Subject: Mower for steep banks, hire fleet

Hello,

We hire out grounds machinery from our own depots, and our own fitters repair it at our cost. Councils, dyke boards and solar parks keep asking us for something that mows banks where nobody should stand. We want a remote-controlled tracked slope mower, 200 a year.

It should cut 900 mm wide, at any height from 30 to 180 mm, set from the remote control. It must work on banks of up to 40 degrees in any direction, and do 5 km/h on the level. The depots stock petrol, and one filling should last an hour of mowing. The operator may stand 100 m away.

To fit our trailers and pass under solar tables, it may be 1,600 mm long, 1,450 mm wide and 800 mm high without antennas, and weigh up to 400 kg. Some hirers will add satellite guidance, so two antennas with 5/8-11 threads must fit on top, at least 700 mm apart.

Blade tips must stay under the 96.5 m/s of the mower standard, ISO 5395, and the blades must stand still within 5 s of a stop command. If the radio signal is lost, everything stops. A machine that dies on a bank must hold itself there, and we must then be able to winch it off without power. Hirers drive into posts: the front must take a push of 2,000 N at its middle unharmed.

It lives in rain, dust and wet clippings. Our depots have hand tools and a workshop press, but no welder, and we want to buy wear parts from ordinary trade suppliers. We aim to pay about 14,000 euros a machine.

Kind regards,
Fleet purchasing

The designer's answer:

**What a 40 degree bank asks**

1. **Loads.** The pieces add up to an estimated 355 kg. My own aim was 308 kg, so I size for the heavier figure, 3,483 N. Climbing 40 degrees with a rolling resistance of 0.07 takes 3,483 x (sin 40 + 0.07 cos 40) = 2,426 N. At the sprockets' pitch radius of 103 mm (9 teeth of 72 mm) that is 125 N m each. The drive line's structure is sized for 230 N m.

**One engine for cutter and tracks**

2. **The engine stands on the deck and turns the cutter directly.** An engine on the frame would need a spindle and a belt that follows 190 mm of lift. Direct drive saves both, which serves the price, but the lift must then raise about 1,000 N. The tip limit sets the speed: 3,600 rpm x 0.45 m radius would give 170 m/s, and at 2,030 rpm, for 95.7 m/s, an overshoot of 20 rpm would break the limit. So the governor is sealed at 1,960 rpm, for 92.4 m/s. There the 27 hp twin gives 53 N m x 205 rad/s = 10.9 kW, shared by the cutter and a 5 kW generator.

3. **The tracks are electric.** Hydraulic drive needs a pump at the moving engine and pressure hoses across the lift. Cables cross it with a slack loop, and the radio can steer two motor controllers through a small control board. Each side has a 1.5 kW motor and a 19.2:1 gearbox: 82 N m rated, 206 peak, 6 km/h. A ratio of 29:1 would climb 40 degrees on rated torque, but at 4 km/h, which is too slow. So rated torque reaches about 23 degrees, and steeper climbs draw on the peak.

4. **Spring-applied brakes hold a dead machine.** Each gives 16 N m x 19.2 = 307 N m, and a 40 degree bank asks 115. A hand lever behind each rear hatch frees the track for winching. One that latched could leave 355 kg unbraked above whoever threw it, so both spring back and are held only by a cord in someone's hand at the winch. The cord is to come in the machine's kit, and is hooked on once the winch rope is taut. Its two ends cross: each goes in by the other side's hatch, so that it draws its lever inboard, the way it swings. A piece of hose guards it at each hatch's edge.

**Tracks close to the cut**

5. **The tracks run outside the deck,** so they do not flatten the strip being cut. The 926 mm deck leaves 7 mm to each 180 mm track. Four rollers a side give 945 mm between the outer ones; the last stands under the rear box, against rearing on a climb.

6. **One 130 mm wheel serves all 20 places** on rollers, idlers and carrier rollers. That is 4,000 a year, enough for a forging die. All 24 wheel bearings are 6004-2RS.

7. **The sprocket shaft gets an outboard bearing.** At 230 N m the track pulls 2,230 N, 126 mm from the gearbox face. Unsupported, that would put 281 N m of bending on the gearbox's shaft and bearings, before track tension. A bolted 6 mm stay carries the bearing.

**Lifting deck and engine together**

8. **Two actuators, four bell cranks.** Four actuators would have to be kept in step. Here a tie bar joins front and rear cranks, and one actuator a side pushes it. A cross shaft between the sides would run through the engine or generator, so there is none. The 162 mm lower arms are level at the top, where the links stand at 32 degrees and cannot wedge the guide posts. A stroke of 99.4 mm gives the 190 mm of lift in 17 s. Each actuator needs up to 1,000 N without friction (500 N, with the deck moving twice as far as the rod half way down), an estimated 2,500 N with dry posts, and has 6,000. On a shared pair of relays one side of the deck could run ahead of the other, and past 39 mm the posts bind. So each actuator has its own reversing switch and position sensor, and the control board holds back the one that leads.

9. **Two 25 mm posts in bronze bushes place the deck.** The 12 mm land with 0.6 mm of play lets a post lean 2.8 degrees instead of jamming when one side runs ahead.

**Blades, stones and posts**

10. **Two swinging blades** of 5 mm wear steel give way to a stump. Each pulls 0.45 kg x 0.349 m x 205² = 6.6 kN, taken as 7.5. A hardened bush with a pilot in the carrier takes this, so the bolt only clamps.

11. **The deck is 3 mm S235 with ribs.** Slit rubber in front lets grass in; a 6 mm flap covers the rear discharge. Both end 3 mm below the cutting plane.

12. **The bumper is 42 x 2 mm S355 tube** on two gussets 430 mm apart. At the middle, 2,000 N gives 2,000 x 0.43/4 = 215 N m, or 90 MPa. Depots cannot weld, so the bumper and its front plate come off as one: six M10 bolts hold them to the front tube, in sleeves that keep it from being crushed.

**The rear box, fuel and leads**

13. **Four 12 V lead batteries make 48 V;** a fifth serves starter and controls. Lithium would be lighter, but with lead the estimated 355 kg still leaves 45 kg to the limit, and the price favours it. The box has a lid seal, filtered air inlets and two fans. The aerial stands outside, as steel would screen it.

14. **The lid's flat top is steel,** so magnetic antenna feet hold 784 mm apart.

15. **The tank hangs on the box's front wall.** It is 65 mm deep inside, so that the actuators' motors can swing past, and holds 8 litres. At about 0.45 litres per kWh, 10.9 kW burns 4.9 litres an hour. Both ends feed a tap in the middle, so on a 40 degree side slope, either way, all but about 2 litres can be drawn.

**Making, at 200 a year**

- Frame: S235 and S355 tube, sawn, mitred and MIG welded in a jig; bumper bent at 85 mm radius, and welded to its gussets, feet and front plate apart from the frame. The front tube's mitre welds are ground flush under the plate.
- Plates, brackets, deck: laser cut, folded or rolled. This needs no press tools, which serves the price; flanges and bends must suit a press brake.
- Box and tank: 1.5 mm DC01, folded and welded, with clinch nuts for the box's threads. The box's lower sides, which carry the gearmotors, are 4 mm S235.
- Hubs, axles, pins: turned. Wheels are welded to their hubs first and the bearing seats bored afterwards, so that they run true.
- Bushes in bronze and pulleys in aluminium: turned. Skirt and flap: cut from rubber sheet with fabric plies, 4 and 6 mm thick, which the trade sells by the metre. Muffler: shell rolled, ends spun, all welded.
- Bought: engine, generator, gearmotors, brakes, tracks, actuators, controllers, batteries, bearings, belt, fasteners.

**Assembly and service**

1. Weld and coat the frame with its box, and the bumper with its front plate; bolt the two together.
2. Fit rollers, idlers, sprockets, gearmotors and stays, then the tracks with the idlers run back.
3. Build the deck on the bench with engine, generator, belt and cutter.
4. Lower the frame over the deck; fit tank, guides, cranks, links and actuators.
5. Fit the electrics, batteries last, then hatches and lid. Tie the leads so that their loops have slack over the whole lift.

Blades, belt, tracks and bumper come off with hand tools. So do the sprockets, but only once their gearmotor is drawn inboard, as the track frame's wall is in their way. A fitter cuts a new skirt or flap with a knife, and marks its holes from the steel strip that clamps it. Wheel bearings and crank pins need the press.

**Check against the brief**

- Cut 900 mm wide: met. 30 to 180 mm high: the range is met, 10 to 200 mm, but an even cut between the ends is to be tested. So is setting the height from the remote control, whose hand transmitter isn't in the parts list yet.
- 40 degree banks: missed on long climbs, where 125 N m is 1.5 times the drives' rating and overheats them; short ones, within the peak, are to be tested. Backward tipping is estimated at 51 degrees; forward and sideways tipping are to be worked out. Grip on wet grass and the engine's oil supply at that lean are open: the engine's maker must allow 40 degrees in every direction, or its sump and oil pickup must change. At the 400 kg limit each track asks 125 x 400 / 355 = 141 N m, so the motors need 141 / 19.2 / 0.9 = 8.2 N m rated, not 4.8, and larger controllers, which cost weight and money. The peak must stay at 206 N m to spare the drive line, and whether such motors can still be drawn inboard past each other is to be checked.
- 5 km/h: met, 6.
- One hour a filling: to be tested; about 1.6 hours reckoned on the level, and 1.2 on a 40 degree side slope.
- 100 m of radio range: to be tested.
- Size: met, 1,447 x 1,307 x 700 mm over stop button, bolt heads and fan screen.
- 400 kg: 355 kg by estimate, without the larger motors, controllers and spikes; to be weighed with them.
- Antennas 700 mm apart: met, 784.
- Tip speed: to be tested; 92.4 m/s at the governor's sealed 1,960 rpm, which leaves 87 rpm for an overshoot. The generator turns at 1,960 x 200 / 90 = 4,356 rpm, but with the governor's droop at 4,007, hardly above the 4,000 that its 5 kW needs, so its output is to be measured.
- Blades still in 5 s: to be tested. A stop lays a resistor across the generator; I estimate 4 s.
- Stop on lost signal: to be tested. The failsafe opens the contactor, drops the brakes and earths the ignition.
- Holding: missed for now. The brakes suffice, 307 N m against 115, but standing there takes a grip of tan 40 = 0.84, doubtful for rubber on wet grass, so the tracks need bolt-on steel spikes. How many, and how they sit in the rubber clear of its steel cords, is to be worked out and proved by a pull test. The model still lacks the spikes, an eye for the winch rope, the release cord with its hose, the hand transmitter, the larger motors and controllers, and the blades and bushes in catalogue sizes, and they hold up its release. Winching without power: to be tested; one hand must be able to hold both brakes off by the cord, and the cord must stay clear of the tracks.
- 2,000 N on the front: met at the middle. At a bumper tip it gives about 345 MPa, just under yield, so a harder knock there bends it, and a new one has to be bolted on.
- Rain, dust and clippings: to be tested.
- Depot repair: met with hand tools and press; the welded wheels are changed with their hubs. Trade supply: met for tracks, belt, bearings and the rubber of the skirts; missed for blades, metal bushes, sprockets and wheels, which are our own. Blades and most bushes must change to catalogue sizes; may sprockets, wheels, the blades' bushes, which need their pilot, and the guide posts' bushes, which need their short land, come from our stock?
- 14,000 euros: not costed. Direct drive, lead batteries, the shared wheel and tool-free sheet work serve it.

One trade-off remains open: the engine gives little more than half its full power. With the generator at 5 kW, less than 5.9 of the 10.9 kW is left for the cutter. If mowing trials show that this is too little, the engine must be one with more torque at 1,960 rpm.

design.py (build123d, millimetres) builds the pieces and their assembly, and ends with product, the parts list, where each made piece names the folder of its shop programs. Its other words: bodies: what moves as one, the first standing still; joins: how the copies of a body hold; joints: a tree, each at 0 in the pose drawn; loops: pins that close a linkage; couples: gears, screws, belts and cables; rolls: how it runs on the floor; cables: drawn only; order: each copy with the way it comes from, and how far; show: about six seconds of the product at work; along: threaded on before the wire is fixed; yearly: how many are made in a year; spec: the ratings, loads, sizes and flows of such a product; drives: what moves each axis; tools: tool points with their payload. Part 1 of 4:

FILE: design.py
"""Remote-controlled tracked slope mower, 900 mm cut. x across, y to the rear, z up; the crankshaft is the z axis."""
import math
from functools import cache

from build123d import *


SIDES = (-1, 1)

# Tracks
TRACK_X = 560  # middle of each track
TRACK_W = 180
TRACK_LINKS = 42  # of 72 mm
BAND = 18
TREAD_H = 18
HORN_H = 24
HORN_GAP = 24
HORN_SPAN = 70
BAR_H = 10  # drive bar between the horns
TRACK_TOP = 328  # inner face of the top run

# Running gear
WHEEL_D = 130  # one forged wheel serves rollers, idlers and carrier rollers
WHEEL_W = 22
WHEEL_BORE = 50
WHEEL_CROWN = 1.2
WHEEL_GAP = HORN_SPAN + 6  # between a roller's wheels: the track stays in line with its sprocket, and clear of the deck
ROLLER_YS = (-335, -20, 295, 610)  # the last stands under the box, against rearing on a climb
ROLLER_Z = TREAD_H + BAND + WHEEL_D / 2
IDLER_Y = -479
IDLER_Z = TRACK_TOP - BAR_H - WHEEL_D / 2
IDLER_SLOT = (-18, 32)  # travel of the axle for tensioning
CARRIER_Y = 95
CARRIER_Z = TRACK_TOP - WHEEL_D / 2
BEARING_BORE, BEARING_D, BEARING_W = 20, 42, 12  # 6004-2RS with C3 clearance, as both rings are pressed
HUB_D, HUB_BORE = 52, 39
HUB_WAIST_D, HUB_WAIST_L = 45, 60
ROLLER_HUB_L, IDLER_HUB_L = 134, 40
BEARING_PRESS = 0.01  # M7 in the hub, bored after its wheels are welded on; k5 on the axle
WHEEL_PRESS = 0.04  # holds a wheel true on its hub until it is welded
AXLE_D = 25
AXLE_THREAD, AXLE_THREAD_L, AXLE_DRILL_L = 12, 22, 28
SPACER_D, SPACER_BORE, SPACER_L = 26, 20.2, 5
CHANNEL_T, CHANNEL_TOP, CHANNEL_LOW = 3, 175, 72
CHANNEL_W = ROLLER_HUB_L + 2 * SPACER_L + 2 * CHANNEL_T
CHANNEL_Y = (-395, 655)
SPINE_Y = (-375, 560)
CHANNEL_WINDOW, CHANNEL_WINDOW_YS = (34, 270), (-210, 95, 400)  # under the spine, which closes them
PLATE_T = 6
SLIDER = (36, 30, 20)
TENSION_LUG = (26, 25, 10)
TENSION_OUT, TENSION_SCREW_L = 13, 70  # the screws that push the idler forward, from the fork's face

# Track drives
SPROCKET_Y = 685
SPROCKET_SEAT = 94  # radius of the track's inner face on the sprocket
SPROCKET_Z = TRACK_TOP - SPROCKET_SEAT
SPROCKET_TEETH, SPROCKET_T, SPROCKET_TIP = 9, 20, 104
SPROCKET_PCD, SPROCKET_SPIGOT = 68, 45
SPROCKET_FLANGE_D, SPROCKET_FLANGE_T = 90, 12
DRIVE_SHAFT = 25
DRIVE_KEY, DRIVE_KEYWAY = (8, 7, 45), 3.3
DRIVE_RATIO = 19.2
GEARBOX_D, GEARBOX_L, GEARBOX_PCD, GEARBOX_SPIGOT = 150, 85, 126, 70
MOTOR_D, MOTOR_L, MOTOR_SHAFT = 132, 165, 19
BRAKE_D, BRAKE_L, BRAKE_PCD, BRAKE_THREAD_L = 128, 48.4, 112, 14
UNIT_H, UNIT_RING_L, UNIT_BOLTS, UNIT_FLANGE = 35.8, 34.1, 99, 14  # UCFL205
SPROCKET_HUB_L = SPROCKET_FLANGE_T + SPROCKET_T / 2 + CHANNEL_W / 2 - UNIT_H
STAY_BOLT_YS, STAY_BOLT_Z = (480, 530), 145  # the last roller's axle bolt is the third
RELEASE_Z, RELEASE_R, RELEASE_REACH, RELEASE_TURN = 30, 68, 92, 10  # the brake's hand lever

# Upper frame
TUBE, TUBE_WALL, TUBE_R, MITRE = 50, 2, 4, 22.5
RAIL_X, RAIL_Z = 370, 431  # centre line
RAIL_TOP, RAIL_OUT = RAIL_Z + TUBE / 2, RAIL_X + TUBE / 2
CORNER_Y, CORNER = -366, 107  # where the rail turns in by 45 degrees, and how far
FRONT_Y = CORNER_Y - CORNER
CROSS_Y = 499
LOW_CROSS_H, LOW_CROSS_Z = 40, 147  # square, so that the deck's rear flap passes it
LEG_W, LEG_WALL, LEG_FOOT_X = 30, 3, 506
LEG_YS = (-330, CROSS_Y)
LEG_RISE = RAIL_Z - TUBE / 2 - CHANNEL_TOP
LEG_LEAN = math.degrees(math.atan2(LEG_FOOT_X - RAIL_X, LEG_RISE))
BUMPER_D, BUMPER_WALL, BUMPER_Y, BUMPER_Z = 42, 2, -597, 434
BUMPER_KNEE, BUMPER_TURN, BUMPER_R, BUMPER_END = 522, 47, 85, 166
FRONT_PLATE_W, FRONT_PLATE_T = 574, 3
FRONT_RIDGE = (-531, 545)
FRONT_HEEL = -488
GUSSET_X = 215
BUMPER_FOOT, BUMPER_BOLT_OUT, PLATE_BOLT_XS = (66, 42), 20, (-100, 100)  # depots cannot weld, so bumper and front plate are bolted on as one
BUMPER_BOLT_XS = [s * (GUSSET_X + PLATE_T / 2) + e * BUMPER_BOLT_OUT for s in SIDES for e in SIDES]

# Rear box
SHEET = 1.5
BOX_X = 434
BOX_FRONT, BOX_BACK = CROSS_Y - TUBE / 2, 790
TRAY_FRONT, TRAY_LOW, TRAY_SIDE_T, TRAY_SIDE_TOP = CROSS_Y + TUBE / 2, LOW_CROSS_Z - LOW_CROSS_H / 2, 4, 475
TRAY_CHINE = 55
LID_TOP, LID_RIDGE, LID_EAVE = 661, 600, 520
LID_LIP, LID_SKIRT, LID_SCREW_DOWN = 15, 28, 18
LID_SLOPE = math.degrees(math.atan2(LID_TOP - LID_EAVE, BOX_BACK + 2 - LID_RIDGE))
FAN_AT, FAN_SIZE, FAN_PITCH = (560, 555), 120, 105
VENT_W, VENT_PITCH = 6, 14
HATCH_AT, HATCH, HATCH_LAP = (248, 243), (270, 72), 18  # behind each motor: cooling air comes in here, and a hand reaches the brake's lever
COVER_VENTS, FILTER_T = (56, 18), 10  # length and count of the slots in its cover, and the mat behind them
SEAL_W, SEAL_H, SEAL_SQUEEZE = 8, 9, 1.2  # round the mouth of the box
SHELF_VENTS = (108, 750, 26, 6)
GROMMET_HOLE = 20
GLANDS = {12: (15, 21, 7.1, 18, 5), 20: (25, 27, 13.1, 26, 6)}  # flats, height, bore, and the lock nut's flats and thickness
GLAND_X = 362
GLAND_PLACES = {12: [(s * GLAND_X, 592) for s in SIDES], 20: [(-GLAND_X, 556), (-GLAND_X, 518)]}
STOP_AT, ISOLATOR_AT, PANEL_HOLE = (270, 460), (-350, 460), 22.3  # on the rear wall
AERIAL_AT, AERIAL_STUD = (360, 470), 12  # the radio hears nothing inside the steel box
STOP_CONTACTS, ISOLATOR_CONTACTS, PANEL_BARREL_L = (29.5, 38, 34), (56, 50, 50), 13
ANTENNA_AT = (392, 528)
CLINCH = {5: (8.7, 2.0, 6.4), 6: (11, 4, 8.7)}  # body, height, shank

# Inside the box
LEDGE, LEDGE_T, LEDGE_L, LEDGE_Z = 20, 3, 680, 318
SHELF_T, SHELF_X = 2, BOX_X - 7
SHELF_Z = LEDGE_Z + SHELF_T
SHELF_SCREW_X, SHELF_SCREW_IN = 290, 12
SHELF_SCREW_YS = (TRAY_FRONT + SHEET + SHELF_SCREW_IN, BOX_BACK - SHEET - SHELF_SCREW_IN)
BATTERY = (77, 181, 167)
BATTERY_Y, BATTERY_COUNT = 638, 5
BATTERY_ROW = BATTERY[0] * BATTERY_COUNT
TERMINAL_Y, TERMINAL_Z, JUMPER_H, JUMPER_D = 70, SHELF_Z + BATTERY[2] + 8, 38, 8
SENSOR_D, SENSOR_BORE, SENSOR_L = 38, 19, 24  # the current sensor's ring passes over a jumper's lug
SENSOR_SOCKET, SENSOR_SOCKET_WALL, SENSOR_SOCKET_R = (16, 12, 10), 1.5, 32  # length, width and depth, and its mouth from the ring's axis
STRAP_T, STRAP_W, STRAP_BOLT_X, STRAP_RIB = 2, 60, 212, (380, 3, 15)
PAD_T, PAD_FITTED = 6, 4  # foam between strap and batteries, free and squeezed
STRAP_X, STRAP_H = BATTERY_ROW / 2 + PAD_FITTED, BATTERY[2] + PAD_FITTED
BATTERY_STOP = (360, 3, 20)
SHELF_GROMMETS = [(s * x, y) for s in SIDES for x, y in ((212, 750), (170, 750), (214, 575))]
EAR_T = 3
UNITS = {  # name: place, length and width and height, turn on the shelf
    "controller": ([(-372, 655), (372, 655)], (180, 105, 55), 90),
    "charger": ([(-272, 618)], (110, 74, 60), 90),
    "contactor": ([(-272, 735)], (50, 48, 70), 0),
    "fuse": ([(0, 757)], (90, 44, 30), 0),
    "receiver": ([(272, 695)], (46, 30, 16), 0),
    "relays": ([(272, 742)], (56, 44, 48), 0),
}
FLOOR_Z = TRAY_LOW + SHEET
FLOOR_UNITS = {"converter": ([(0, 690)], (110, 74, 38), 0), "resistor": ([(0, 580)], (300, 60, 30), 0)}  # on the tray's floor, in the cooling air
BOARD_AT, BOARD_SIZE, BOARD_HOLES, BOARD_T, STANDOFF_L = (272, 610), (80, 110), (70, 100), 1.6, 10
BOARD_CORNER, PLUG_H = 2, 7
BOARD_PLUGS = {"supply": (-20, -44), "stop": (18, -44), "relays": (-18, 44), "receiver": (18, 44), "left drive": (-32, 8), "right drive": (32, 8)}

# Fuel tank
TANK_X, TANK_FRONT, TANK_Z, TANK_BACK_T = 294, 406, (420, 632), 1.5  # its depth leaves room for the actuators' motors to swing
TANK_EAR_X, TANK_EAR_ZS = 312, (482, 600)
RIB_L, RIB_W, RIB_H, DIAMOND, DIAMOND_PITCH = 50, 4, 2, 38, 116  # the diamonds stand apart and open at their corners
FILLER_AT = (245, 437)
NECK_D, NECK_BORE, NECK_H, NECK_COLLAR, NECK_THREAD_L = 42, 34, 26, 6, 14
OUTLET_X, OUTLET_Y = 282, 437  # one at each end of the floor; a blind boss between them carries the tap
OUTLET_D, OUTLET_L, OUTLET_HOLE, OUTLET_THREAD, OUTLET_PITCH = 18, 12, 9, 10, 1
FITTING_THREAD_L, BARB_D, BARB_L, BARB_Z = 10, 7, 17, 6.6  # for 6 mm hose
FITTING_GAP = 2.5  # the taper threads (DIN 158) seal with petrol-proof sealant, and stand clear of their bosses so that they can be aimed within a turn
TAP_SIZE, TAP_OUT_Z = 22, 22

# Lift
PIVOT_YS = (-172, 296)
PIN_D, PIN_HEAD_D, PIN_HEAD_H = 16, 26, 3
SLEEVE_D, SLEEVE_BORE, SLEEVE_L = 25, 18, 54
BUSH_FLANGE = 1
CRANK_T = 10
PRESS = 0.06  # interference of pin and boss in a crank's reamed holes
CRANK_X = RAIL_X + SLEEVE_L / 2 + BUSH_FLANGE + 0.2  # inner face
LIFT_X = CRANK_X + CRANK_T / 2
UPPER_ARM, UPPER_ANGLE = 113, 106
LOWER_ARM, LOWER_ANGLE = 162, 0  # level at the top, where the links still stand at 32 degrees and cannot wedge the posts
CRANK_EYES, CRANK_THROAT = (24, 16, 17), 70  # radii round the pivot, the lower and the upper pin, and between the arms
PIN_L = CRANK_T + 2 * (BUSH_FLANGE + 0.2) + SLEEVE_L  # to its shoulder
PIN_THREAD, PIN_THREAD_L = 12, 20
BOSS_D, BOSS_L = 18, 23
PIVOT_BOLT, PIVOT_HOLE = 10, 10.2
SHOULDER_THREAD = (8, 2.8, 13)  # of the ISO 7379 screws in the forks: their nuts seat on the shoulder and cannot pinch the joint
BAR_T, BAR_W, BAR_UP, BAR_DOWN, BAR_END = 3, 30, 22, 14, 16
FORK_T, LUG_L = 4, 44
FORK_W = BAR_W + 2 * FORK_T
LINK_L, LINK_W, LINK_T = 179, 30, 6
LINK_BUSH = (15.8, 7, 24, 3, 10.5)  # barrel and its length, flange and its thickness, bore
LINK_EYE = 16
ROD_AT, TAIL_AT = (48, 618), (432, 603)
UPRIGHT_BACK, PAD_Y = 457, (384, 468)
ACTUATOR_TUBE_END, ACTUATOR_ROD_L = 222, 212
ACTUATOR_BORE, ACTUATOR_FLOOR = 30, 70  # the rod's nut runs through the tube and on into the housing
LIFT_TRAVEL = 190
POST_X, POST_Y, POST_D, POST_L, POST_THREAD = 300, 15, 25, 317, 16
POST_STUD, POST_SUNK = 26, 7  # the whole bar stands in its foot, and is welded above and below
FOOT_SIZE, FOOT_T, FOOT_BOLT_Y, FOOT_HOLE = (54, 224), 10, 84, 12  # the bolts are tightened once the posts stand in their bushes
BRACKET_T, BRACKET_Z, BRACKET_Y, BRACKET_BOLT_YS = 5, 410, (-22, 92), (22, 74)
CRUSH_D = 18  # sleeves that carry the bracket bolts through the rail, and the bumper's bolts through the front tube
GUIDE_D, GUIDE_L, GUIDE_FLANGE_D, GUIDE_FLANGE_T, GUIDE_PCD = 33, 34, 58, 7, 46
GUIDE_BUSH = (GUIDE_D, GUIDE_L - GUIDE_FLANGE_T, GUIDE_FLANGE_D, GUIDE_FLANGE_T, POST_D + 0.6)  # the post is bought bar, so the play lies in the bush
# The links keep the deck level, and the bushes only place it. A post may lean 2.8 degrees in its short land: one side of the deck can run 39 ahead of the other
# before the posts bind, should a position sensor fail
GUIDE_LAND, GUIDE_FLARE = 12, 3  # length, and degrees by which the bore opens below it

# Deck and cutter
DECK_Z, DECK_T, DECK_R = 315, 3, 463
CUT_D, CUT_Z = 900, 200
FRONT_ARC, FRONT_WALL_H = 100, 45
WALL_H, DISCHARGE_ARC = DECK_Z - DECK_T - CUT_Z + 3, 70
SKIRT_T, SKIRT_DOWN, SKIRT_BOLTS, SKIRT_BOLT_DOWN, STRIP_T, STRIP_H = 4, 2, 11, 18, 3, 26
SKIRT_H = WALL_H - SKIRT_DOWN  # skirt, flap and wall all end 3 below the cutting plane
FLAP_T, FLAP_ARC, FLAP_BOLTS = 6, DISCHARGE_ARC + 6, 8  # belting that hangs over the discharge: it lets cuttings out and stops stones
LUG_H = 20
DECK_RIB_X, DECK_RIB_H, DECK_RIB_TAPER = 410, 45, (70, 12)  # one under each pair of lugs carries the engine
POST_RIB_X, POST_RIB_H = POST_X - 20, 35  # one under each foot takes the post's moment to those ribs
GUARD_X, GUARD_Y, GUARD_H, GUARD_FLANGE = 114, (-114, 314), 60, 24  # a pan shuts belt and pulleys off from the cutting chamber
GUARD_BOLT_X, GUARD_BOLT_YS = GUARD_X + 14, (-70, 270)
ENGINE_Z = DECK_Z + PLATE_T
ENGINE_PCD, ENGINE_HOLE, DOUBLER_HOLE = 254, 90, 170  # four-bolt pattern of vertical-shaft engines
CRANK_D, CRANK_KEY, CRANK_OUT = 28.575, 6.35, 100  # 1 1/8 inch shaft, 1/4 inch key
HUB_THREAD, HUB_BOLT_L, HUB_THREAD_L, HUB_WASHER = 11.11, 31.75, 36, (44, 11.5)  # the shaft's end is tapped 7/16-20 UNF
GENERATOR_Y, GENERATOR_BOLTS, GENERATOR_SLOT, GENERATOR_SHAFT = 232, (124, 100), 32, 20
GENERATOR_FOOT, GENERATOR_PULL_L = (160, 150, 16), 36
GENERATOR_LUG_Y = GENERATOR_Y + (GENERATOR_FOOT[1] + GENERATOR_SLOT) / 2 + 2
PULLEY_DS, PULLEY_TOP, PULLEY_W, PULLEY_L = (200, 90), 300, 18, 30  # SPA datum diameters
BELT_W, BELT_H, BELT_DATUM, GROOVE_DEPTH, GROOVE_ANGLES = 12.7, 10, 2.75, 13.75, (38, 34)  # ISO 4183: the small pulley's groove is steeper
BLADE_T, BLADE_W, BLADE_STEP, BLADE_R, BLADE_BEVEL = 5, 60, 14, 270, 25
BLADE_RAMP = (50, 90)
BLADE_EDGE_FROM, BLADE_LAND = 100, 0.4
BLADE_BUSH = (26, 5.5, 40, 5, 12.5)
BLADE_PILOT, BLADE_PILOT_PLAY = 18, 0.15  # the bush reaches through the carrier and takes the blade's 7.5 kN; its bolt only clamps
BLADE_NUT = (26, 2.4, 13.8)  # flange, its thickness, whole height
CARRIER_T, CARRIER_PCD = 8, 80
CUTTER_Z = CUT_Z + BLADE_STEP + BLADE_BUSH[1]  # underside of the carrier
CUTTER_HUB_LOW = ENGINE_Z - CRANK_OUT - 2
CUTTER_FLANGE_D, CUTTER_FLANGE_T, CUTTER_SPIGOT = 105, 12, 50
MUFFLER_D, MUFFLER_L, MUFFLER_Y, MUFFLER_Z = 90, 296, -306, 372
HEADER_X, HEADER_D, PORT_Y, HEADER_BOLTS, GASKET_T = 116, 25, -190, 50, 1
TAIL_PIPE_D, TAIL_PIPE_L, TAIL_PIPE_OFF, TAIL_PIPE_HOLE = 32, 30, -14, 32.3
THROTTLE_AT, THROTTLE_Z, THROTTLE_T, THROTTLE_SCREW_X = (222, 195), 490, 5, 24

# Engine, from its mounting face
BANKS = ((-45, 131), (45, 111))  # each cylinder's angle from straight ahead, and its height
HEAD_R, SHROUD_LOW, SHROUD_TOP, SCREEN_R = 222, 226, 346, 98
DRUM_R, RING_SEAM_R, WING_R, COVER_SEAM, SEAM_W = 147, 122, 224, -136, 1.5

HEXAGON = {6: (10, 4, 5.2, 7), 8: (13, 5.3, 6.8, 9.2), 10: (16, 6.4, 8.4, 11.4), HUB_THREAD: (15.9, 7.1), 12: (18, 7.5, 10.8, 14.4), 16: (24, 10, 14.8, 19.6)}  # flats, head, nut, lock nut
PITCH = {3: 0.5, 4: 0.7, 5: 0.8, 6: 1, 8: 1.25, 10: 1.5, HUB_THREAD: 1.27, 12: 1.75, 16: 2, 42: 2}
KEY_PLAY = 0.04
WASHER = {10: (20, 10.5, 2), 12: (24, 13, 2.5)}
END_WASHER_T = 8  # hardened, as each bridges a bore under its bolt's full tension
AXLE_WASHER = (35, 13, 5)  # DIN 6340, carries an axle bolt's head over the spacer's bore
RELIEF = (2, 5.5)  # where a turned thread runs out, from its shoulder
CLEAR = {3: 3.2, 4: 4.5, 5: 5.5, 6: 6.6, 8: 9, 10: 11, 12: 13, 16: 17}
UP, DOWN, AFT, AHEAD = (0, 0, 1), (0, 0, -1), (0, 1, 0), (0, -1, 0)
ON_BASE = (Align.CENTER, Align.CENTER, Align.MIN)


def polar(r, degrees, about=(0, 0)):
    return (about[0] + r * math.cos(math.radians(degrees)), about[1] + r * math.sin(math.radians(degrees)))


def ring_of(d, count, start=45):
    return [polar(d / 2, start + 360 * k / count) for k in range(count)]


def corners(a, b, about=(0, 0)):
    return [(about[0] + i * a / 2, about[1] + j * b / 2) for i in SIDES for j in SIDES]


UPPER_PIN, LOWER_PIN = polar(UPPER_ARM, UPPER_ANGLE), polar(LOWER_ARM, LOWER_ANGLE)
LUG_PIN = (LOWER_PIN[0] - math.sqrt(LINK_L ** 2 - (RAIL_Z + LOWER_PIN[1] - DECK_Z - LUG_H) ** 2), DECK_Z + LUG_H - RAIL_Z)
BAR_L = PIVOT_YS[1] - PIVOT_YS[0]
BAR_AT = (PIVOT_YS[0] + UPPER_PIN[0], RAIL_Z + UPPER_PIN[1])
ACTUATOR_L = math.dist(ROD_AT, TAIL_AT)
SKIRT_ANGLES, FLAP_ANGLES = ([middle + arc * ((k + 0.5) / count - 0.5) for k in range(count)] for middle, arc, count in ((-90, FRONT_ARC, SKIRT_BOLTS), (90, FLAP_ARC, FLAP_BOLTS)))
FOOT_BOLTS = corners(2 * POST_X, 2 * FOOT_BOLT_Y, (0, POST_Y))
GUARD_BOLTS = [(s * GUARD_BOLT_X, y) for s in SIDES for y in GUARD_BOLT_YS]
LID_SCREWS = [((BOX_FRONT + LID_RIDGE) / 2, LID_TOP - LID_SCREW_DOWN), polar(LID_SCREW_DOWN, -90 - LID_SLOPE, polar(170, -LID_SLOPE, (LID_RIDGE, LID_TOP)))]
UNIT_SCREWS, FLOOR_SCREWS = ([polar(s * (size[0] / 2 + 8), turn, p) for places, size, turn in units.values() for p in places for s in SIDES] for units in (UNITS, FLOOR_UNITS))
HATCHES = [(s * HATCH_AT[0], HATCH_AT[1]) for s in SIDES]
COVER_HOLES = (HATCH[0] + 26, HATCH[1] - 16)
VENT_SCREWS = [p for at in HATCHES for p in corners(*COVER_HOLES, at)]
TRACK_WHEELS = [(SPROCKET_Y, SPROCKET_Z, SPROCKET_SEAT), (IDLER_Y, IDLER_Z, WHEEL_D / 2 + BAR_H), (ROLLER_YS[0], ROLLER_Z, WHEEL_D / 2), (ROLLER_YS[-1], ROLLER_Z, WHEEL_D / 2)]
TUBES = {  # width, height, wall, length, and the mitres at both ends
    "Spine": (TUBE, TUBE, TUBE_WALL, SPINE_Y[1] - SPINE_Y[0], (0, 0)),
    "Rail": (TUBE, TUBE, TUBE_WALL, TRAY_FRONT - CORNER_Y, (MITRE, 0)),
    "Corner tube": (TUBE, TUBE, TUBE_WALL, CORNER * math.sqrt(2), (MITRE, -MITRE)),
    "Front tube": (TUBE, TUBE, TUBE_WALL, 2 * (RAIL_X - CORNER), (MITRE, -MITRE)),
    "Top cross tube": (TUBE, TUBE, TUBE_WALL, 2 * RAIL_X - TUBE, (0, 0)),
    "Low cross tube": (LOW_CROSS_H, LOW_CROSS_H, LEG_WALL, 2 * TRACK_X - CHANNEL_W, (0, 0)),
    "Leg": (LEG_W, TUBE, LEG_WALL, math.hypot(LEG_FOOT_X - RAIL_X, LEG_RISE), (-LEG_LEAN, -LEG_LEAN)),
}


def linkage(turn):
    """With the cranks turned by so many degrees: the deck's rise, the actuator's growth, and the swing of link and actuator."""
    upper, lower = polar(UPPER_ARM, UPPER_ANGLE + turn), polar(LOWER_ARM, LOWER_ANGLE + turn)
    lug = (LUG_PIN[0], lower[1] - math.sqrt(LINK_L ** 2 - (lower[0] - LUG_PIN[0]) ** 2))
    rod = (ROD_AT[0] + upper[0] - UPPER_PIN[0], ROD_AT[1] + upper[1] - UPPER_PIN[1])
    return lug[1] - LUG_PIN[1], math.dist(rod, TAIL_AT) - ACTUATOR_L, heading(lug, lower) - heading(LUG_PIN, LOWER_PIN), heading(rod, TAIL_AT) - heading(ROD_AT, TAIL_AT)


def heading(a, b):
    return math.degrees(math.atan2(b[1] - a[1], b[0] - a[0]))


CRANK_TURN = min((-k / 100 for k in range(7000)), key=lambda a: abs(linkage(a)[0] + LIFT_TRAVEL))
STROKE = -linkage(CRANK_TURN)[1]


# Outlines


def outline(points):
    """A face through points (x, y), or (x, y, radius) where the corner is rounded."""
    marks = []
    for a, b, c in zip(points[-1:] + points[:-1], points, points[1:] + points[:1]):
        at = Vector(*b[:2])
        if len(b) < 3 or not b[2]:
            marks.append([at])
            continue
        u, v = (Vector(*a[:2]) - at).normalized(), (Vector(*c[:2]) - at).normalized()
        half = math.acos(u.dot(v)) / 2
        marks.append([at + u * (b[2] / math.tan(half)), at + (u + v).normalized() * (b[2] / math.sin(half) - b[2]), at + v * (b[2] / math.tan(half))])
    edges = [Edge.make_three_point_arc(*m) for m in marks if len(m) == 3]
    edges += [Edge.make_line(m[-1], n[0]) for m, n in zip(marks, marks[1:] + marks[:1]) if (m[-1] - n[0]).length > 1e-6]
    return upward(Face(Wire(edges)))


def upward(face):
    return face if face.normal_at().Z > 0 else -face


def folded(points, t, r):
    """The section of a sheet t thick that lies to the left of the line through points; r is the inside radius of its bends."""
    ways = [(Vector(*b) - Vector(*a)).normalized() for a, b in zip(points, points[1:])]
    right, left = [], []
    for p, u, v in zip(points, ways[:1] + ways, ways + ways[-1:]):
        turn, n = u.cross(v).Z, Vector(-u.Y - v.Y, u.X + v.X) * (t / (1 + u.dot(v)))
        radii = (0, 0) if abs(turn) < 1e-9 else (r + t, r) if turn > 0 else (r, r + t)
        right.append((*p, radii[0]))
        left.append((p[0] + n.X, p[1] + n.Y, radii[1]))
    return outline(right + left[::-1])


def tangents(circles):
    """For each circle (x, y, r) of a counterclockwise round: the angles at which a band meets and leaves it."""
    leave = [heading(a, b) - math.degrees(math.acos((a[2] - b[2]) / math.dist(a[:2], b[:2]))) for a, b in zip(circles, circles[1:] + circles[:1])]
    return [(a, a + (b - a) % 360) for a, b in zip(leave[-1:] + leave[:-1], leave)]


def wrapped(circles, grow=0):
    """The face inside a band that is drawn tight round circles."""
    ends = [[polar(c[2] + grow, a + (b - a) * k / 2, c) for k in range(3)] for c, (a, b) in zip(circles, tangents(circles))]
    arcs = [Edge.make_three_point_arc(*e) for e, c in zip(ends, circles) if c[2] + grow]
    return upward(Face(Wire(arcs + [Edge.make_line(e[2], f[0]) for e, f in zip(ends, ends[1:] + ends[:1])])))


def plate(face, t, holes=()):
    """A flat piece t thick, with holes (diameter, places)."""
    with BuildPart() as piece:
        with BuildSketch():
            add(face)
            for d, places in holes:
                with Locations(*places):
                    Circle(d / 2, mode=Mode.SUBTRACT)
        extrude(amount=t)
    return piece.part


def turned(profile):
    """A round piece about z, from its half section (r, z)."""
    with BuildPart() as piece:
        with BuildSketch(Plane.XZ):
            add(outline(profile))
        revolve(axis=Axis.Z)
    return piece.part


def sleeve(d, bore, length, low=0):
    return turned([(bore / 2, low), (d / 2, low), (d / 2, low + length), (bore / 2, low + length)])


def tube(w, h, wall, length, mitres):
    """Rectangular tube along y from the origin, w wide and h high; a mitre moves the cut along y by its tangent times x."""
    with BuildPart() as piece:
        with BuildSketch(Plane.XZ.offset(w)):
            RectangleRounded(w, h, TUBE_R)
            RectangleRounded(w - 2 * wall, h - 2 * wall, TUBE_R - wall, mode=Mode.SUBTRACT)
        extrude(amount=-length - 2 * w)
        split(bisect_by=Plane((0, 0, 0), z_dir=(*polar(1, 90 + mitres[0]), 0)), keep=Keep.TOP)
        split(bisect_by=Plane((0, length, 0), z_dir=(*polar(1, 90 + mitres[1]), 0)), keep=Keep.BOTTOM)
    return piece.part


def arc_wall(r, t, span, middle, top, height):
    """A strip rolled to the inside radius r, over span degrees about the direction middle."""
    with BuildPart() as piece:
        with BuildSketch(Plane.XZ.rotated((0, 0, middle - span / 2))):
            with Locations((r + t / 2, top - height / 2)):
                Rectangle(t, height)
        revolve(axis=Axis.Z, revolution_arc=span)
    return piece.part


def facing(at, way, x_dir=None):
    """A place whose z axis points along way."""
    return Location(Plane(at, x_dir=x_dir or ((0, 1, 0) if abs(way[0]) > 0.999 else (1, 0, 0) if not way[0] else (0, 0, 1)), z_dir=way))


def outward(s, x, y, z):
    """A place on side s whose z axis points away from the middle of the machine."""
    return facing((s * x, y, z), (s, 0, 0))


def upright_at(s, x, t, y=0, z=0):
    """The place of a plate that stands lengthwise on side s, from x to x + t."""
    return facing((x if s > 0 else -x - t, y, z), (1, 0, 0))


def radial(r, degrees, z):
    return facing((*polar(r, degrees), z), (*polar(1, degrees), 0), UP)


# Track frames


def make_track_channel():
    front, back = CHANNEL_Y
    half = CHANNEL_W / 2
    with BuildPart() as channel:
        with BuildSketch(Plane.XZ.offset(-front)):
            add(folded([(half, CHANNEL_LOW), (half, CHANNEL_TOP), (-half, CHANNEL_TOP), (-half, CHANNEL_LOW)], CHANNEL_T, CHANNEL_T))
        extrude(amount=front - back)
        with BuildSketch(Plane.YZ):
            add(outline([(front, CHANNEL_LOW), (front + 30, CHANNEL_LOW), (front, CHANNEL_LOW + 40)]))
            add(outline([(back - 25, CHANNEL_LOW), (back, CHANNEL_LOW), (back, CHANNEL_LOW + 30)]))
            with Locations(*[(y, ROLLER_Z) for y in ROLLER_YS]):
                Circle(CLEAR[AXLE_THREAD] / 2)
            with Locations(*[(y, STAY_BOLT_Z) for y in STAY_BOLT_YS]):
                Circle(CLEAR[10] / 2)
        extrude(amount=half, both=True, mode=Mode.SUBTRACT)
        with BuildSketch(Plane.XY.offset(CHANNEL_TOP)):
            with Locations((0, back)):  # the sprocket dips through here
                RectangleRounded(2 * SPROCKET_T, 150, 8)
            with Locations(*[(0, y) for y in CHANNEL_WINDOW_YS]):
                RectangleRounded(*CHANNEL_WINDOW, 12)
        extrude(amount=-CHANNEL_T, mode=Mode.SUBTRACT)
    return channel.part


def make_spine():
    return tube(*TUBES["Spine"])


def make_idler_fork():
    low = CHANNEL_TOP - IDLER_Z
    with BuildPart() as fork:
        with BuildSketch():
            add(wrapped([(IDLER_SLOT[0], 0, 24), (CHANNEL_Y[0] - IDLER_Y, low, 0), (180, low, 0), (180, low + TUBE - 8, 0), (70, 18, 10)]))
            with Locations((sum(IDLER_SLOT) / 2, 0)):
                SlotCenterToCenter(IDLER_SLOT[1] - IDLER_SLOT[0], CLEAR[AXLE_THREAD], mode=Mode.SUBTRACT)
        extrude(amount=PLATE_T)
    return fork.part


def make_carrier_bracket():
    low = CHANNEL_TOP - CARRIER_Z
    return plate(wrapped([(0, 0, 24), (-50, low, 0), (50, low, 0)]), PLATE_T, [(CLEAR[AXLE_THREAD], [(0, 0)])])


def make_tension_lug():
    with BuildPart() as lug:
        Box(*TENSION_LUG, align=ON_BASE)
        Hole(10 / 2)
    return lug.part


def make_tension_slider():
    with BuildPart() as slider:
        Box(*SLIDER, align=ON_BASE)
        Hole(CLEAR[AXLE_THREAD] / 2)
    return slider.part


def make_bearing_stay():
    bolts = [(y - SPROCKET_Y, STAY_BOLT_Z - SPROCKET_Z) for y in STAY_BOLT_YS]
    unit = [(s * UNIT_BOLTS / 2, 0) for s in SIDES]
    roller = (ROLLER_YS[-1] - SPROCKET_Y, ROLLER_Z - SPROCKET_Z)
    face = wrapped([(*unit[1], 22), (-15, 12, 30), (*bolts[0], 18), (*roller, 20)])
    return plate(face, PLATE_T, [(CLEAR[10], bolts), (CLEAR[12], [*unit, roller]), (40, [(0, 0)]), (64, [(-80, -66)])])


# Rollers, idlers and sprockets


def make_road_wheel(bore=None):
    """The lead-in of its bore faces the hub's shoulder."""
    r, w = WHEEL_D / 2, WHEEL_W / 2
    half = [(r - WHEEL_CROWN, w, 2), (r - 6.5, w, 2), (r - 8, 2.5, 3), (32.5, 2.5, 3), (31, w, 2)]
    return turned([(r, 0), *half, *reversed(bore or mouth(WHEEL_BORE, -w, w)), *[(x, -z, corner) for x, z, corner in reversed(half)]])


def hub_bore(length, stock=0):
    """Both bearing seats with their lead-ins, from the top down; stock: what is left a side for boring."""
    seat = (BEARING_D - BEARING_PRESS) / 2
    end = [(seat + 0.5, length / 2), (seat - stock, length / 2 - 0.5 - stock), (seat - stock, length / 2 - BEARING_W), (HUB_BORE / 2, length / 2 - BEARING_W)]
    return end + [(r, -z) for r, z in reversed(end)]


def hub_seat(shoulder, end):
    seat = (WHEEL_BORE + WHEEL_PRESS) / 2
    return [(HUB_D / 2, shoulder), (seat, shoulder), (seat, end - 1.5), (seat - 0.6, end)]


def make_roller_hub():
    seat = [(HUB_WAIST_D / 2, HUB_WAIST_L / 2), (HUB_D / 2, HUB_WAIST_L / 2), *hub_seat(WHEEL_GAP / 2, ROLLER_HUB_L / 2)]
    return turned([(r, -z) for r, z in reversed(seat)] + seat + hub_bore(ROLLER_HUB_L))


def make_idler_hub():
    return turned([(HUB_D / 2, -IDLER_HUB_L / 2)] + hub_seat(-WHEEL_W / 2, IDLER_HUB_L / 2) + hub_bore(IDLER_HUB_L))


def axle_end(hub):
    """Shoulder, bearing seat and lead-in; the axle stops 0.5 short, so that its bolts clamp spacers and inner rings."""
    seat, end = (BEARING_BORE + BEARING_PRESS) / 2, hub / 2 + SPACER_L - 0.5
    return [(AXLE_D / 2, hub / 2 - BEARING_W), (seat, hub / 2 - BEARING_W), (seat, end - 1), (seat - 0.6, end)]


def tapped_end(end, through):
    core = (AXLE_THREAD - 1.8) / 2
    thread = [(AXLE_THREAD / 2, end), (AXLE_THREAD / 2, end - AXLE_THREAD_L), (core, end - AXLE_THREAD_L)]
    return thread if through else thread + [(core, end - AXLE_DRILL_L), (0, end - AXLE_DRILL_L - 0.6 * core)]


def axle(hub, through):
    half = axle_end(hub) + tapped_end(axle_end(hub)[-1][1], through)
    return turned(half + [(r, -z) for r, z in reversed(half)])


def make_roller_axle():
    return axle(ROLLER_HUB_L, False)


def make_idler_axle():
    return axle(IDLER_HUB_L, True)


def make_axle_spacer():
    return sleeve(SPACER_D, SPACER_BORE, SPACER_L)


def make_sprocket():
    root, step = SPROCKET_SEAT - BAR_H, 360 / SPROCKET_TEETH
    teeth = []
    for k in range(SPROCKET_TEETH):
        gap, tip = 90 + k * step, 90 + (k + 0.5) * step
        teeth += [(*polar(12, gap + 90 * s, polar(root, gap)), 4) for s in SIDES] + [(*polar(9, tip + 90 * s, polar(SPROCKET_TIP, tip)), 5) for s in SIDES]
    with BuildPart() as sprocket:
        with BuildSketch(Plane.XY.offset(-SPROCKET_T / 2)):
            add(outline(teeth))
            Circle(SPROCKET_SPIGOT / 2 + 0.15, mode=Mode.SUBTRACT)
            with Locations(*ring_of(SPROCKET_PCD, 4)):
                Circle(CLEAR[10] / 2, mode=Mode.SUBTRACT)
            with Locations(*ring_of(128, SPROCKET_TEETH, 90 + step / 2)):
                Circle(11, mode=Mode.SUBTRACT)
        extrude(amount=SPROCKET_T)
    return sprocket.part


def keyed(body, bore, w, depth, holes=()):
    """A hub with a keyway toward +x, and holes (diameter, places) along its axis."""
    with BuildPart() as hub:
        add(body)
        with BuildSketch():
            Rectangle(bore / 2 + depth, w + KEY_PLAY, align=(Align.MIN, Align.CENTER))
            for d, places in holes:
                with Locations(*places):
                    Circle(d / 2)
        extrude(amount=100, both=True, mode=Mode.SUBTRACT)
    return hub.part


def spigot(d, end, shoulder, flange):
    """Half section from a chamfered end to the rim of a flange."""
    return [(d / 2 - 1, end), (d / 2, end - math.copysign(1, end - shoulder)), (d / 2, shoulder), (flange / 2, shoulder)]


def mouth(bore, end, other):
    """Half section of a bore, from the lead-in at one end."""
    return [(bore / 2 + 0.8, end), (bore / 2, end - math.copysign(0.8, end - other)), (bore / 2, other)]


def make_sprocket_hub():
    body = turned([*mouth(DRIVE_SHAFT, 0, SPROCKET_HUB_L), *spigot(SPROCKET_SPIGOT, SPROCKET_HUB_L, SPROCKET_FLANGE_T, SPROCKET_FLANGE_D), (SPROCKET_FLANGE_D / 2, 0)])
    return keyed(body, DRIVE_SHAFT, DRIVE_KEY[0], DRIVE_KEYWAY, [(10, ring_of(SPROCKET_PCD, 4))])


def track_stations(phase):
    """One plane a link on the track's inner face: x across, y along, z outward. Link 0 lies on top of the sprocket."""
    runs = []
    for c, d, (a, b) in zip(TRACK_WHEELS, TRACK_WHEELS[1:] + TRACK_WHEELS[:1], tangents(TRACK_WHEELS)):
        runs += [(c, a, math.radians(b - a) * (c[2] + BAND / 2), True), (c, b, math.dist(polar(c[2], b, c), polar(d[2], b, d)), False)]
    whole, planes = sum(run[2] for run in runs), []
    for k in range(TRACK_LINKS):
        s = (runs[0][2] + (k + phase) * whole / TRACK_LINKS) % whole
        for c, a, length, curved in runs:
            if s <= length:
                break
            s -= length
        a += math.degrees(s / (c[2] + BAND / 2)) * curved
        planes.append(Plane((0, *polar(0 if curved else s, a + 90, polar(c[2], a, c))), x_dir=(1, 0, 0), z_dir=(0, *polar(1, a))))
    return planes


def tread_lug(s):
    """One wavy bar of the tread, from the middle groove to the edge on side s."""
    with BuildPart() as lug:
        for z, half, inner, edge in ((BAND - 6, 20, 10, TRACK_W / 2 - 0.5), (BAND + TREAD_H, 9, 16, TRACK_W / 2 - 9)):
            with BuildSketch(Plane.XY.offset(z)):
                spine = [(inner, 7), (38, 7), (56, -6), (edge, -6)]
                add(outline([(s * x, y + half) for x, y in spine] + [(s * x, y - half) for x, y in reversed(spine)]))
        loft(ruled=True)
    return lug.part


def track_core():
    """What shows of one steel core: two guide horns and the drive bar between them."""
    with BuildPart() as core:
        for s in SIDES:
            for z, length, inner, outer in ((4, 30, HORN_GAP / 2, HORN_SPAN / 2), (-HORN_H, 16, HORN_GAP / 2 + 6, HORN_SPAN / 2 - 4)):
                with BuildSketch(Plane.XY.offset(z)):
                    with Locations((s * (inner + outer) / 2, 0)):
                        Rectangle(outer - inner, length)
            loft(ruled=True)
        with BuildSketch(Plane.YZ):
            add(outline([(-12, 3), (-8, -BAR_H), (8, -BAR_H), (12, 3)]))
        extrude(amount=HORN_GAP / 2 + 6, both=True)
    return core.part


def make_rubber_track():
    lugs, core = [tread_lug(s) for s in SIDES], track_core()
    pocket, window = Solid.make_box(HORN_GAP - 1, 42, 20, Plane((0.5 - HORN_GAP / 2, -21, -8))), Solid.make_box(18, 40, 6, Plane((-9, -20, BAND - 3)))
    with BuildPart() as track:
        with BuildSketch(Plane.YZ):
            add(wrapped(TRACK_WHEELS, BAND))
            add(wrapped(TRACK_WHEELS), mode=Mode.SUBTRACT)
        extrude(amount=TRACK_W / 2, both=True)
        add([p.location * pocket for p in track_stations(0.5)] + [p.location * window for p in track_stations(0)], mode=Mode.SUBTRACT)
        add([p.location * core for p in track_stations(0)] + [p.location * lug for lug, phase in zip(lugs, (0.15, -0.15)) for p in track_stations(phase)])
        split(bisect_by=Plane.XY)  # the tread flattens where it meets the ground
    return track.part


# Gearmotors: z points outboard from the mounting face

SHAFT_SHOULDER = TRACK_X - SPROCKET_T / 2 - SPROCKET_FLANGE_T - BOX_X
SHAFT_END = SHAFT_SHOULDER + SPROCKET_HUB_L + UNIT_RING_L - 1
MOTOR_END = -GEARBOX_L - MOTOR_L


def key_outline(size):
    with BuildSketch() as face:
        SlotOverall(size[2], size[0])
    return face.sketch


def make_key(size):
    return plate(key_outline(size), size[1])


def key_place(r, z):
    """Where a key lies whose underside is r from the z axis, toward +x."""
    return facing((r, 0, z), (1, 0, 0), UP)


DRIVE_KEY_AT = key_place(DRIVE_SHAFT / 2 - 4, SHAFT_SHOULDER + SPROCKET_HUB_L / 2)


def make_gearbox_case():
    with BuildPart() as case:
        add(turned([(16.1, 34), (26, 34), (30, 6), (GEARBOX_SPIGOT / 2, 4), (GEARBOX_SPIGOT / 2, 0), (GEARBOX_D / 2, 0), (GEARBOX_D / 2, -22), (66, -26), (66, -GEARBOX_L),
                    (56, -GEARBOX_L), (56, -30), (16.1, -30)]))
        with Locations(*ring_of(GEARBOX_PCD, 4)):
            Cylinder(10 / 2, 20, align=(Align.CENTER, Align.CENTER, Align.MAX), mode=Mode.SUBTRACT)
    return case.part


def make_gearbox_output():
    r = DRIVE_SHAFT / 2
    with BuildPart() as shaft:  # the drum is the planet carrier
        add(turned([(0, SHAFT_END - 28), (5, SHAFT_END - 28), (5, SHAFT_END), (r - 0.6, SHAFT_END), (r, SHAFT_END - 1), (r, SHAFT_SHOULDER), (16, SHAFT_SHOULDER), (16, -30.1), (52, -30.1),
                    (52, 0.1 - GEARBOX_L), (MOTOR_SHAFT / 2 + 0.1, 0.1 - GEARBOX_L), (MOTOR_SHAFT / 2 + 0.1, -45), (0, -45)]))
        add(DRIVE_KEY_AT * make_key(DRIVE_KEY), mode=Mode.SUBTRACT)
    return shaft.part


def make_drive_motor():
    bore = MOTOR_SHAFT / 2 + 0.1
    with BuildPart() as motor:
        add(turned([(bore, -GEARBOX_L), (MOTOR_D / 2, -GEARBOX_L), (MOTOR_D / 2, -GEARBOX_L - 18), (57, -GEARBOX_L - 18), (57, MOTOR_END + 18), (MOTOR_D / 2, MOTOR_END + 18), (MOTOR_D / 2, MOTOR_END),
                    (bore, MOTOR_END), (bore, MOTOR_END + 20), (36, MOTOR_END + 20), (36, -GEARBOX_L - 20), (bore, -GEARBOX_L - 20)]))
        with BuildSketch(Plane.XY.offset(MOTOR_END + 18)):
            with PolarLocations(60.5, 24):
                Rectangle(10, 3)
        extrude(amount=MOTOR_L - 36)
        with Locations((MOTOR_D / 2 + 2, 0, MOTOR_END + 24)):  # lead outlet
            Box(24, 30, 44)
        with Locations(*[(*p, MOTOR_END) for p in ring_of(BRAKE_PCD, 3, 90)]):
            Cylinder(6 / 2, BRAKE_THREAD_L, align=ON_BASE, mode=Mode.SUBTRACT)
    return motor.part


def make_drive_rotor():
    r = MOTOR_SHAFT / 2
    with BuildPart() as rotor:
        add(turned([(0, -46), (r, -46), (r, -GEARBOX_L - 20.1), (35, -GEARBOX_L - 20.1), (35, MOTOR_END + 20.1), (r, MOTOR_END + 20.1), (r, MOTOR_END - 24), (0, MOTOR_END - 24)]))
        with Locations((r, 0, MOTOR_END - 11)):  # the brake hub's key
            Box(5, 6, 18)
    return rotor.part


def make_brake_body():
    with BuildPart() as body:
        add(turned([(17.5, 9.2), (BRAKE_D / 2 - 0.5, 9.2), (BRAKE_D / 2 - 0.5, 16.2), (BRAKE_D / 2, 16.2), (BRAKE_D / 2, BRAKE_L - 1), (BRAKE_D / 2 - 1, BRAKE_L), (17.5, BRAKE_L)]))
        with Locations(*ring_of(BRAKE_PCD, 3, -90)):
            Cylinder(5, 10, align=ON_BASE)
            Cylinder(6.4 / 2, BRAKE_L, align=ON_BASE, mode=Mode.SUBTRACT)
    return body.part


def make_brake_lever():
    """The yoke of the hand release: it pivots about y on two pins in the brake's body, and springs back when it is let go."""
    with BuildPart() as lever:
        add(arc_wall(RELEASE_R, 3, 192, 0, 7, 14))
        with Locations(*[facing((0, s * BRAKE_D / 2, 0), (0, s, 0)) for s in SIDES]):
            Cylinder(4, RELEASE_R + 1 - BRAKE_D / 2, align=ON_BASE)
        with Locations(facing((RELEASE_R + 1, 0, 0), (1, 0, 0))):
            add(turned([(0, 0), (4, 0), (4, 9), (9, 9, 2), (9, RELEASE_REACH - RELEASE_R - 1, 5), (0, RELEASE_REACH - RELEASE_R - 1)]))
    return lever.part


def make_brake_disc():
    r = MOTOR_SHAFT / 2
    return keyed(turned([(r, 0.1), (50, 0.1), (50, 9.1), (17, 9.1), (17, 20), (r, 20)]), MOTOR_SHAFT, 6, 2.8)


def make_unit_housing():
    ears = [(s * UNIT_BOLTS / 2, 0) for s in SIDES]
    with BuildPart() as housing:
        with BuildSketch():
            add(wrapped([(*ears[1], 15.5), (0, 0, 34)]))
            add(wrapped([(*ears[0], 15.5), (0, 0, 34)]))
            with Locations(*ears):
                Circle(8, mode=Mode.SUBTRACT)
        extrude(amount=UNIT_FLANGE)
        Cylinder(32, 27, align=ON_BASE)
        Cylinder(16.9, 27, align=ON_BASE, mode=Mode.SUBTRACT)
        Cylinder(22, 7, align=ON_BASE, mode=Mode.SUBTRACT)
    return housing.part


def make_unit_ring():
    return sleeve(33.7, DRIVE_SHAFT, UNIT_RING_L, UNIT_H - UNIT_RING_L)

# Upper frame


def make_rail():
    with BuildPart() as rail:
        add(tube(*TUBES["Rail"]))
        with BuildSketch(Plane.YZ):
            with Locations(*[(y - CORNER_Y, 0) for y in PIVOT_YS]):
                Circle(SLEEVE_D / 2)
            with Locations(*[(y - CORNER_Y, 0) for y in BRACKET_BOLT_YS]):
                Circle(CRUSH_D / 2)
        extrude(amount=TUBE, both=True, mode=Mode.SUBTRACT)
    return rail.part


def make_corner_tube():
    return tube(*TUBES["Corner tube"])


def make_front_tube():
    with BuildPart() as front:
        add(tube(*TUBES["Front tube"]))
        with BuildSketch(Plane.YZ):
            with Locations(*[(RAIL_X - CORNER - x, 0) for x in BUMPER_BOLT_XS]):
                Circle(CRUSH_D / 2)
        extrude(amount=TUBE, both=True, mode=Mode.SUBTRACT)
        with BuildSketch():
            with Locations(*[(0, RAIL_X - CORNER - x) for x in PLATE_BOLT_XS]):
                Circle(CRUSH_D / 2)
        extrude(amount=TUBE, both=True, mode=Mode.SUBTRACT)
    return front.part


def make_top_cross_tube():
    return tube(*TUBES["Top cross tube"])


def make_low_cross_tube():
    return tube(*TUBES["Low cross tube"])


def make_leg():
    return tube(*TUBES["Leg"])


def make_pivot_sleeve():
    return sleeve(SLEEVE_D, SLEEVE_BORE, SLEEVE_L, -SLEEVE_L / 2)


def make_crush_sleeve():
    return sleeve(CRUSH_D, CLEAR[10], TUBE, -TUBE / 2)


BUMPER_TIP = polar(BUMPER_END, BUMPER_TURN, (BUMPER_KNEE, 0))


def make_bumper():
    with BuildPart() as bumper:
        with BuildLine() as path:
            FilletPolyline((-BUMPER_TIP[0], BUMPER_TIP[1]), (-BUMPER_KNEE, 0), (BUMPER_KNEE, 0), BUMPER_TIP, radius=BUMPER_R)
        with BuildSketch(Plane((*BUMPER_TIP, 0), z_dir=(*polar(1, BUMPER_TURN), 0))):
            Circle(BUMPER_D / 2)
            Circle(BUMPER_D / 2 - BUMPER_WALL, mode=Mode.SUBTRACT)
        sweep(path=path.wire())
    return bumper.part


def disc(d):
    return Face(Wire.make_circle(d / 2))


def make_bumper_cap():
    return plate(disc(BUMPER_D - 1), BUMPER_WALL)


def front_plate_line():
    """The plate's outer face, from its flange on the front tube over the ridge to where it lies on the bumper."""
    r = BUMPER_D / 2 + FRONT_PLATE_T
    foot = polar(r, heading((BUMPER_Y, BUMPER_Z), FRONT_RIDGE) + math.degrees(math.acos(r / math.dist(FRONT_RIDGE, (BUMPER_Y, BUMPER_Z)))), (BUMPER_Y, BUMPER_Z))
    top = RAIL_TOP + FRONT_PLATE_T
    return [(FRONT_Y + TUBE / 2 - 6, top), (FRONT_HEEL, top), FRONT_RIDGE, foot]


def make_front_plate():
    with BuildPart() as front:
        with BuildSketch(Plane.YZ):
            add(folded(front_plate_line(), FRONT_PLATE_T, FRONT_PLATE_T))
        extrude(amount=FRONT_PLATE_W / 2, both=True)
        with Locations(*[(x, FRONT_Y, RAIL_TOP) for x in PLATE_BOLT_XS]):
            Hole(CLEAR[10] / 2, 10)
    return front.part


def make_bumper_gusset():
    back = FRONT_Y - TUBE / 2 - PLATE_T - BUMPER_Y
    with BuildPart() as gusset:
        with BuildSketch():
            add(outline([(6, -BUMPER_D / 2 + 1), (back, RAIL_Z - BUMPER_Z - 20), (back, RAIL_Z - BUMPER_Z + 20), (6, BUMPER_D / 2 - 1)]))
            Circle(BUMPER_D / 2, mode=Mode.SUBTRACT)
            Rectangle(26, BUMPER_D, mode=Mode.SUBTRACT)
        extrude(amount=PLATE_T)
    return gusset.part


def make_bumper_foot():
    with BuildPart() as foot:
        with BuildSketch():
            RectangleRounded(*BUMPER_FOOT, 4)
            with Locations(*[(e * BUMPER_BOLT_OUT, 0) for e in SIDES]):
                Circle(CLEAR[10] / 2, mode=Mode.SUBTRACT)
        extrude(amount=PLATE_T)
    return foot.part


def make_upright_pad():
    with BuildPart() as pad:
        with BuildSketch():
            RectangleRounded(84, PAD_Y[1] - PAD_Y[0], 4)
        extrude(amount=PLATE_T)
    return pad.part


def make_actuator_upright():
    back, low, w = UPRIGHT_BACK - TAIL_AT[0], RAIL_TOP + PLATE_T - TAIL_AT[1], FORK_W / 2
    with BuildPart() as upright:
        with BuildSketch():
            add(folded([(w, -20), (w, back), (-w, back), (-w, -20)], FORK_T, FORK_T))
        extrude(amount=-low, both=True)
        with BuildSketch(Plane.YZ):
            add(outline([(back + 1, low), (back + 1, 16), (-16, 16, 15), (-18, low)]))
            Circle(PIVOT_HOLE / 2, mode=Mode.SUBTRACT)
        extrude(amount=FORK_W, both=True, mode=Mode.INTERSECT)
    return upright.part


# Rear box


def tray_line():
    return [(TRAY_FRONT, RAIL_TOP), (TRAY_FRONT, TRAY_LOW), (BOX_BACK - TRAY_CHINE, TRAY_LOW), (BOX_BACK, TRAY_LOW + TRAY_CHINE), (BOX_BACK, LID_EAVE - 4)]


def vents(x, y, length, count):
    """A row of slots on each side; the fans draw the motors' cooling air through them."""
    with BuildSketch() as slots:
        with Locations(*[(s * x, y) for s in SIDES]):
            with GridLocations(VENT_PITCH, 0, count, 1):
                SlotOverall(length, VENT_W, rotation=90)
    return slots.sketch


def make_tray():
    with BuildPart() as tray:
        with BuildSketch(Plane.YZ):
            add(folded(tray_line(), SHEET, SHEET))
        extrude(amount=BOX_X, both=True)
        with BuildSketch(Plane.XZ.offset(-BOX_BACK)):
            with Locations(STOP_AT, ISOLATOR_AT):
                Circle(PANEL_HOLE / 2)
            with Locations(AERIAL_AT):
                Circle(AERIAL_STUD / 2 + 0.15)
            with Locations(*HATCHES):
                RectangleRounded(*HATCH, 8)
            with Locations(*VENT_SCREWS):
                Circle(CLINCH[6][2] / 2)
        extrude(amount=SHEET, mode=Mode.SUBTRACT)
        with BuildSketch(Plane.XY.offset(TRAY_LOW)):
            with Locations(*[(s * (BOX_X - 40), TRAY_FRONT + 40) for s in SIDES]):  # drains
                Circle(4)
            with Locations(*FLOOR_SCREWS):
                Circle(CLINCH[5][2] / 2)
        extrude(amount=SHEET, mode=Mode.SUBTRACT)
    return tray.part


def make_vent_cover():
    with BuildPart() as cover:
        with BuildSketch():
            RectangleRounded(COVER_HOLES[0] + 20, HATCH[1] + HATCH_LAP, 6)
            with GridLocations(VENT_PITCH, 0, COVER_VENTS[1], 1):
                SlotOverall(COVER_VENTS[0], VENT_W, rotation=90, mode=Mode.SUBTRACT)
            with Locations(*corners(*COVER_HOLES)):
                Circle(CLEAR[6] / 2, mode=Mode.SUBTRACT)
        extrude(amount=SHEET)
    return cover.part


def make_filter_mat():
    with BuildPart() as mat:
        with BuildSketch():
            RectangleRounded(HATCH[0] - 2, HATCH[1] - 2, 8)
        extrude(amount=-FILTER_T)
    return mat.part


def make_motor_plate():
    face = outline([(y - SPROCKET_Y, z - SPROCKET_Z) for y, z in [(TRAY_FRONT, TRAY_SIDE_TOP), *tray_line()[1:4], (BOX_BACK, TRAY_SIDE_TOP)]])
    return plate(face, TRAY_SIDE_T, [(GEARBOX_SPIGOT + 0.3, [(0, 0)]), (CLEAR[10], ring_of(GEARBOX_PCD, 4))])


def make_box_shell():
    low, top, back = RAIL_TOP + 2 * SHEET, LID_TOP - 3.5, BOX_BACK - SHEET
    with BuildPart() as shell:
        with BuildSketch(Plane.XY.offset(low)):
            add(folded([(-BOX_X, back), (-BOX_X, BOX_FRONT), (BOX_X, BOX_FRONT), (BOX_X, back)], SHEET, SHEET))
        extrude(amount=top - low)
        with BuildSketch(Plane.YZ):  # sill
            add(folded([(BOX_FRONT, low + 5), (BOX_FRONT, RAIL_TOP), (TRAY_FRONT + SHEET, RAIL_TOP)], SHEET, SHEET))
        extrude(amount=BOX_X - 4 * SHEET, both=True)
        with BuildSketch(Plane.YZ):
            add(outline([(LID_RIDGE - 2, top), polar(260, -LID_SLOPE, (LID_RIDGE - 2, top)), (BOX_BACK + 20, top)]))
            with Locations(*LID_SCREWS):
                Circle(CLINCH[6][2] / 2)
            with Locations(*corners(FAN_PITCH, FAN_PITCH, FAN_AT)):
                Circle(CLEAR[4] / 2)
            with Locations(FAN_AT):  # star of air slots, too narrow for a finger
                with PolarLocations(0, 12):
                    add(wrapped([(20, 0, 2), (50, 0, 3.5)]))
        extrude(amount=BOX_X, both=True, mode=Mode.SUBTRACT)
        with BuildSketch(Plane.XZ.offset(-BOX_FRONT)):
            for d, places in GLAND_PLACES.items():
                with Locations(*places):
                    Circle(d / 2 + 0.15)
            with Locations(*[(s * TANK_EAR_X, z) for s in SIDES for z in TANK_EAR_ZS]):
                Circle(CLINCH[6][2] / 2)
        extrude(amount=-SHEET, mode=Mode.SUBTRACT)
    return shell.part


def make_lid():
    front, back, w = BOX_FRONT - 2, BOX_BACK + 2, BOX_X + SHEET
    skirts = folded([(w, -LID_SKIRT), (w, 0), (-w, 0), (-w, -LID_SKIRT)], SHEET, SHEET)
    slope = Plane((0, LID_RIDGE, LID_TOP), x_dir=(1, 0, 0), z_dir=(0, *polar(-1, -LID_SLOPE)))
    with BuildPart() as lid:
        with BuildSketch(Plane.YZ):
            add(folded([(back, LID_EAVE - LID_LIP), (back, LID_EAVE), (LID_RIDGE, LID_TOP), (front, LID_TOP), (front, LID_TOP - LID_LIP)], SHEET, SHEET))
        extrude(amount=w - 2 * SHEET, both=True)
        with BuildSketch(Plane.XZ.offset(-front - 5)):
            with Locations((0, LID_TOP)):
                add(skirts)
        extrude(amount=front + 5 - (LID_RIDGE - 11))
        with BuildSketch(slope.offset(-11)):
            add(skirts)
        extrude(amount=11 + 16 - math.hypot(back - LID_RIDGE, LID_TOP - LID_EAVE))
        with BuildSketch(Plane.YZ):
            with Locations(*LID_SCREWS):
                Circle(CLEAR[6] / 2)
        extrude(amount=w, both=True, mode=Mode.SUBTRACT)
    return lid.part


def make_lid_seal():
    """It sticks to the inside of the walls, and stands up into the lid by its squeeze."""
    front, back, down = BOX_FRONT + SHEET, BOX_BACK - SHEET, SHEET - SEAL_SQUEEZE
    line = [polar(260, -LID_SLOPE, (LID_RIDGE, LID_TOP - down)), (LID_RIDGE, LID_TOP - down), (BOX_FRONT, LID_TOP - down)]
    with BuildPart() as seal:
        with BuildSketch(Plane.YZ):
            add(folded(line, SEAL_H, SHEET))
        extrude(amount=BOX_X, both=True)
        with BuildSketch():
            with Locations((0, (front + back) / 2)):
                RectangleRounded(2 * (BOX_X - SHEET), back - front, SHEET)
                Rectangle(2 * (BOX_X - SHEET - SEAL_W), back - front - 2 * SEAL_W, mode=Mode.SUBTRACT)
        extrude(amount=LID_TOP, mode=Mode.INTERSECT)
    return seal.part
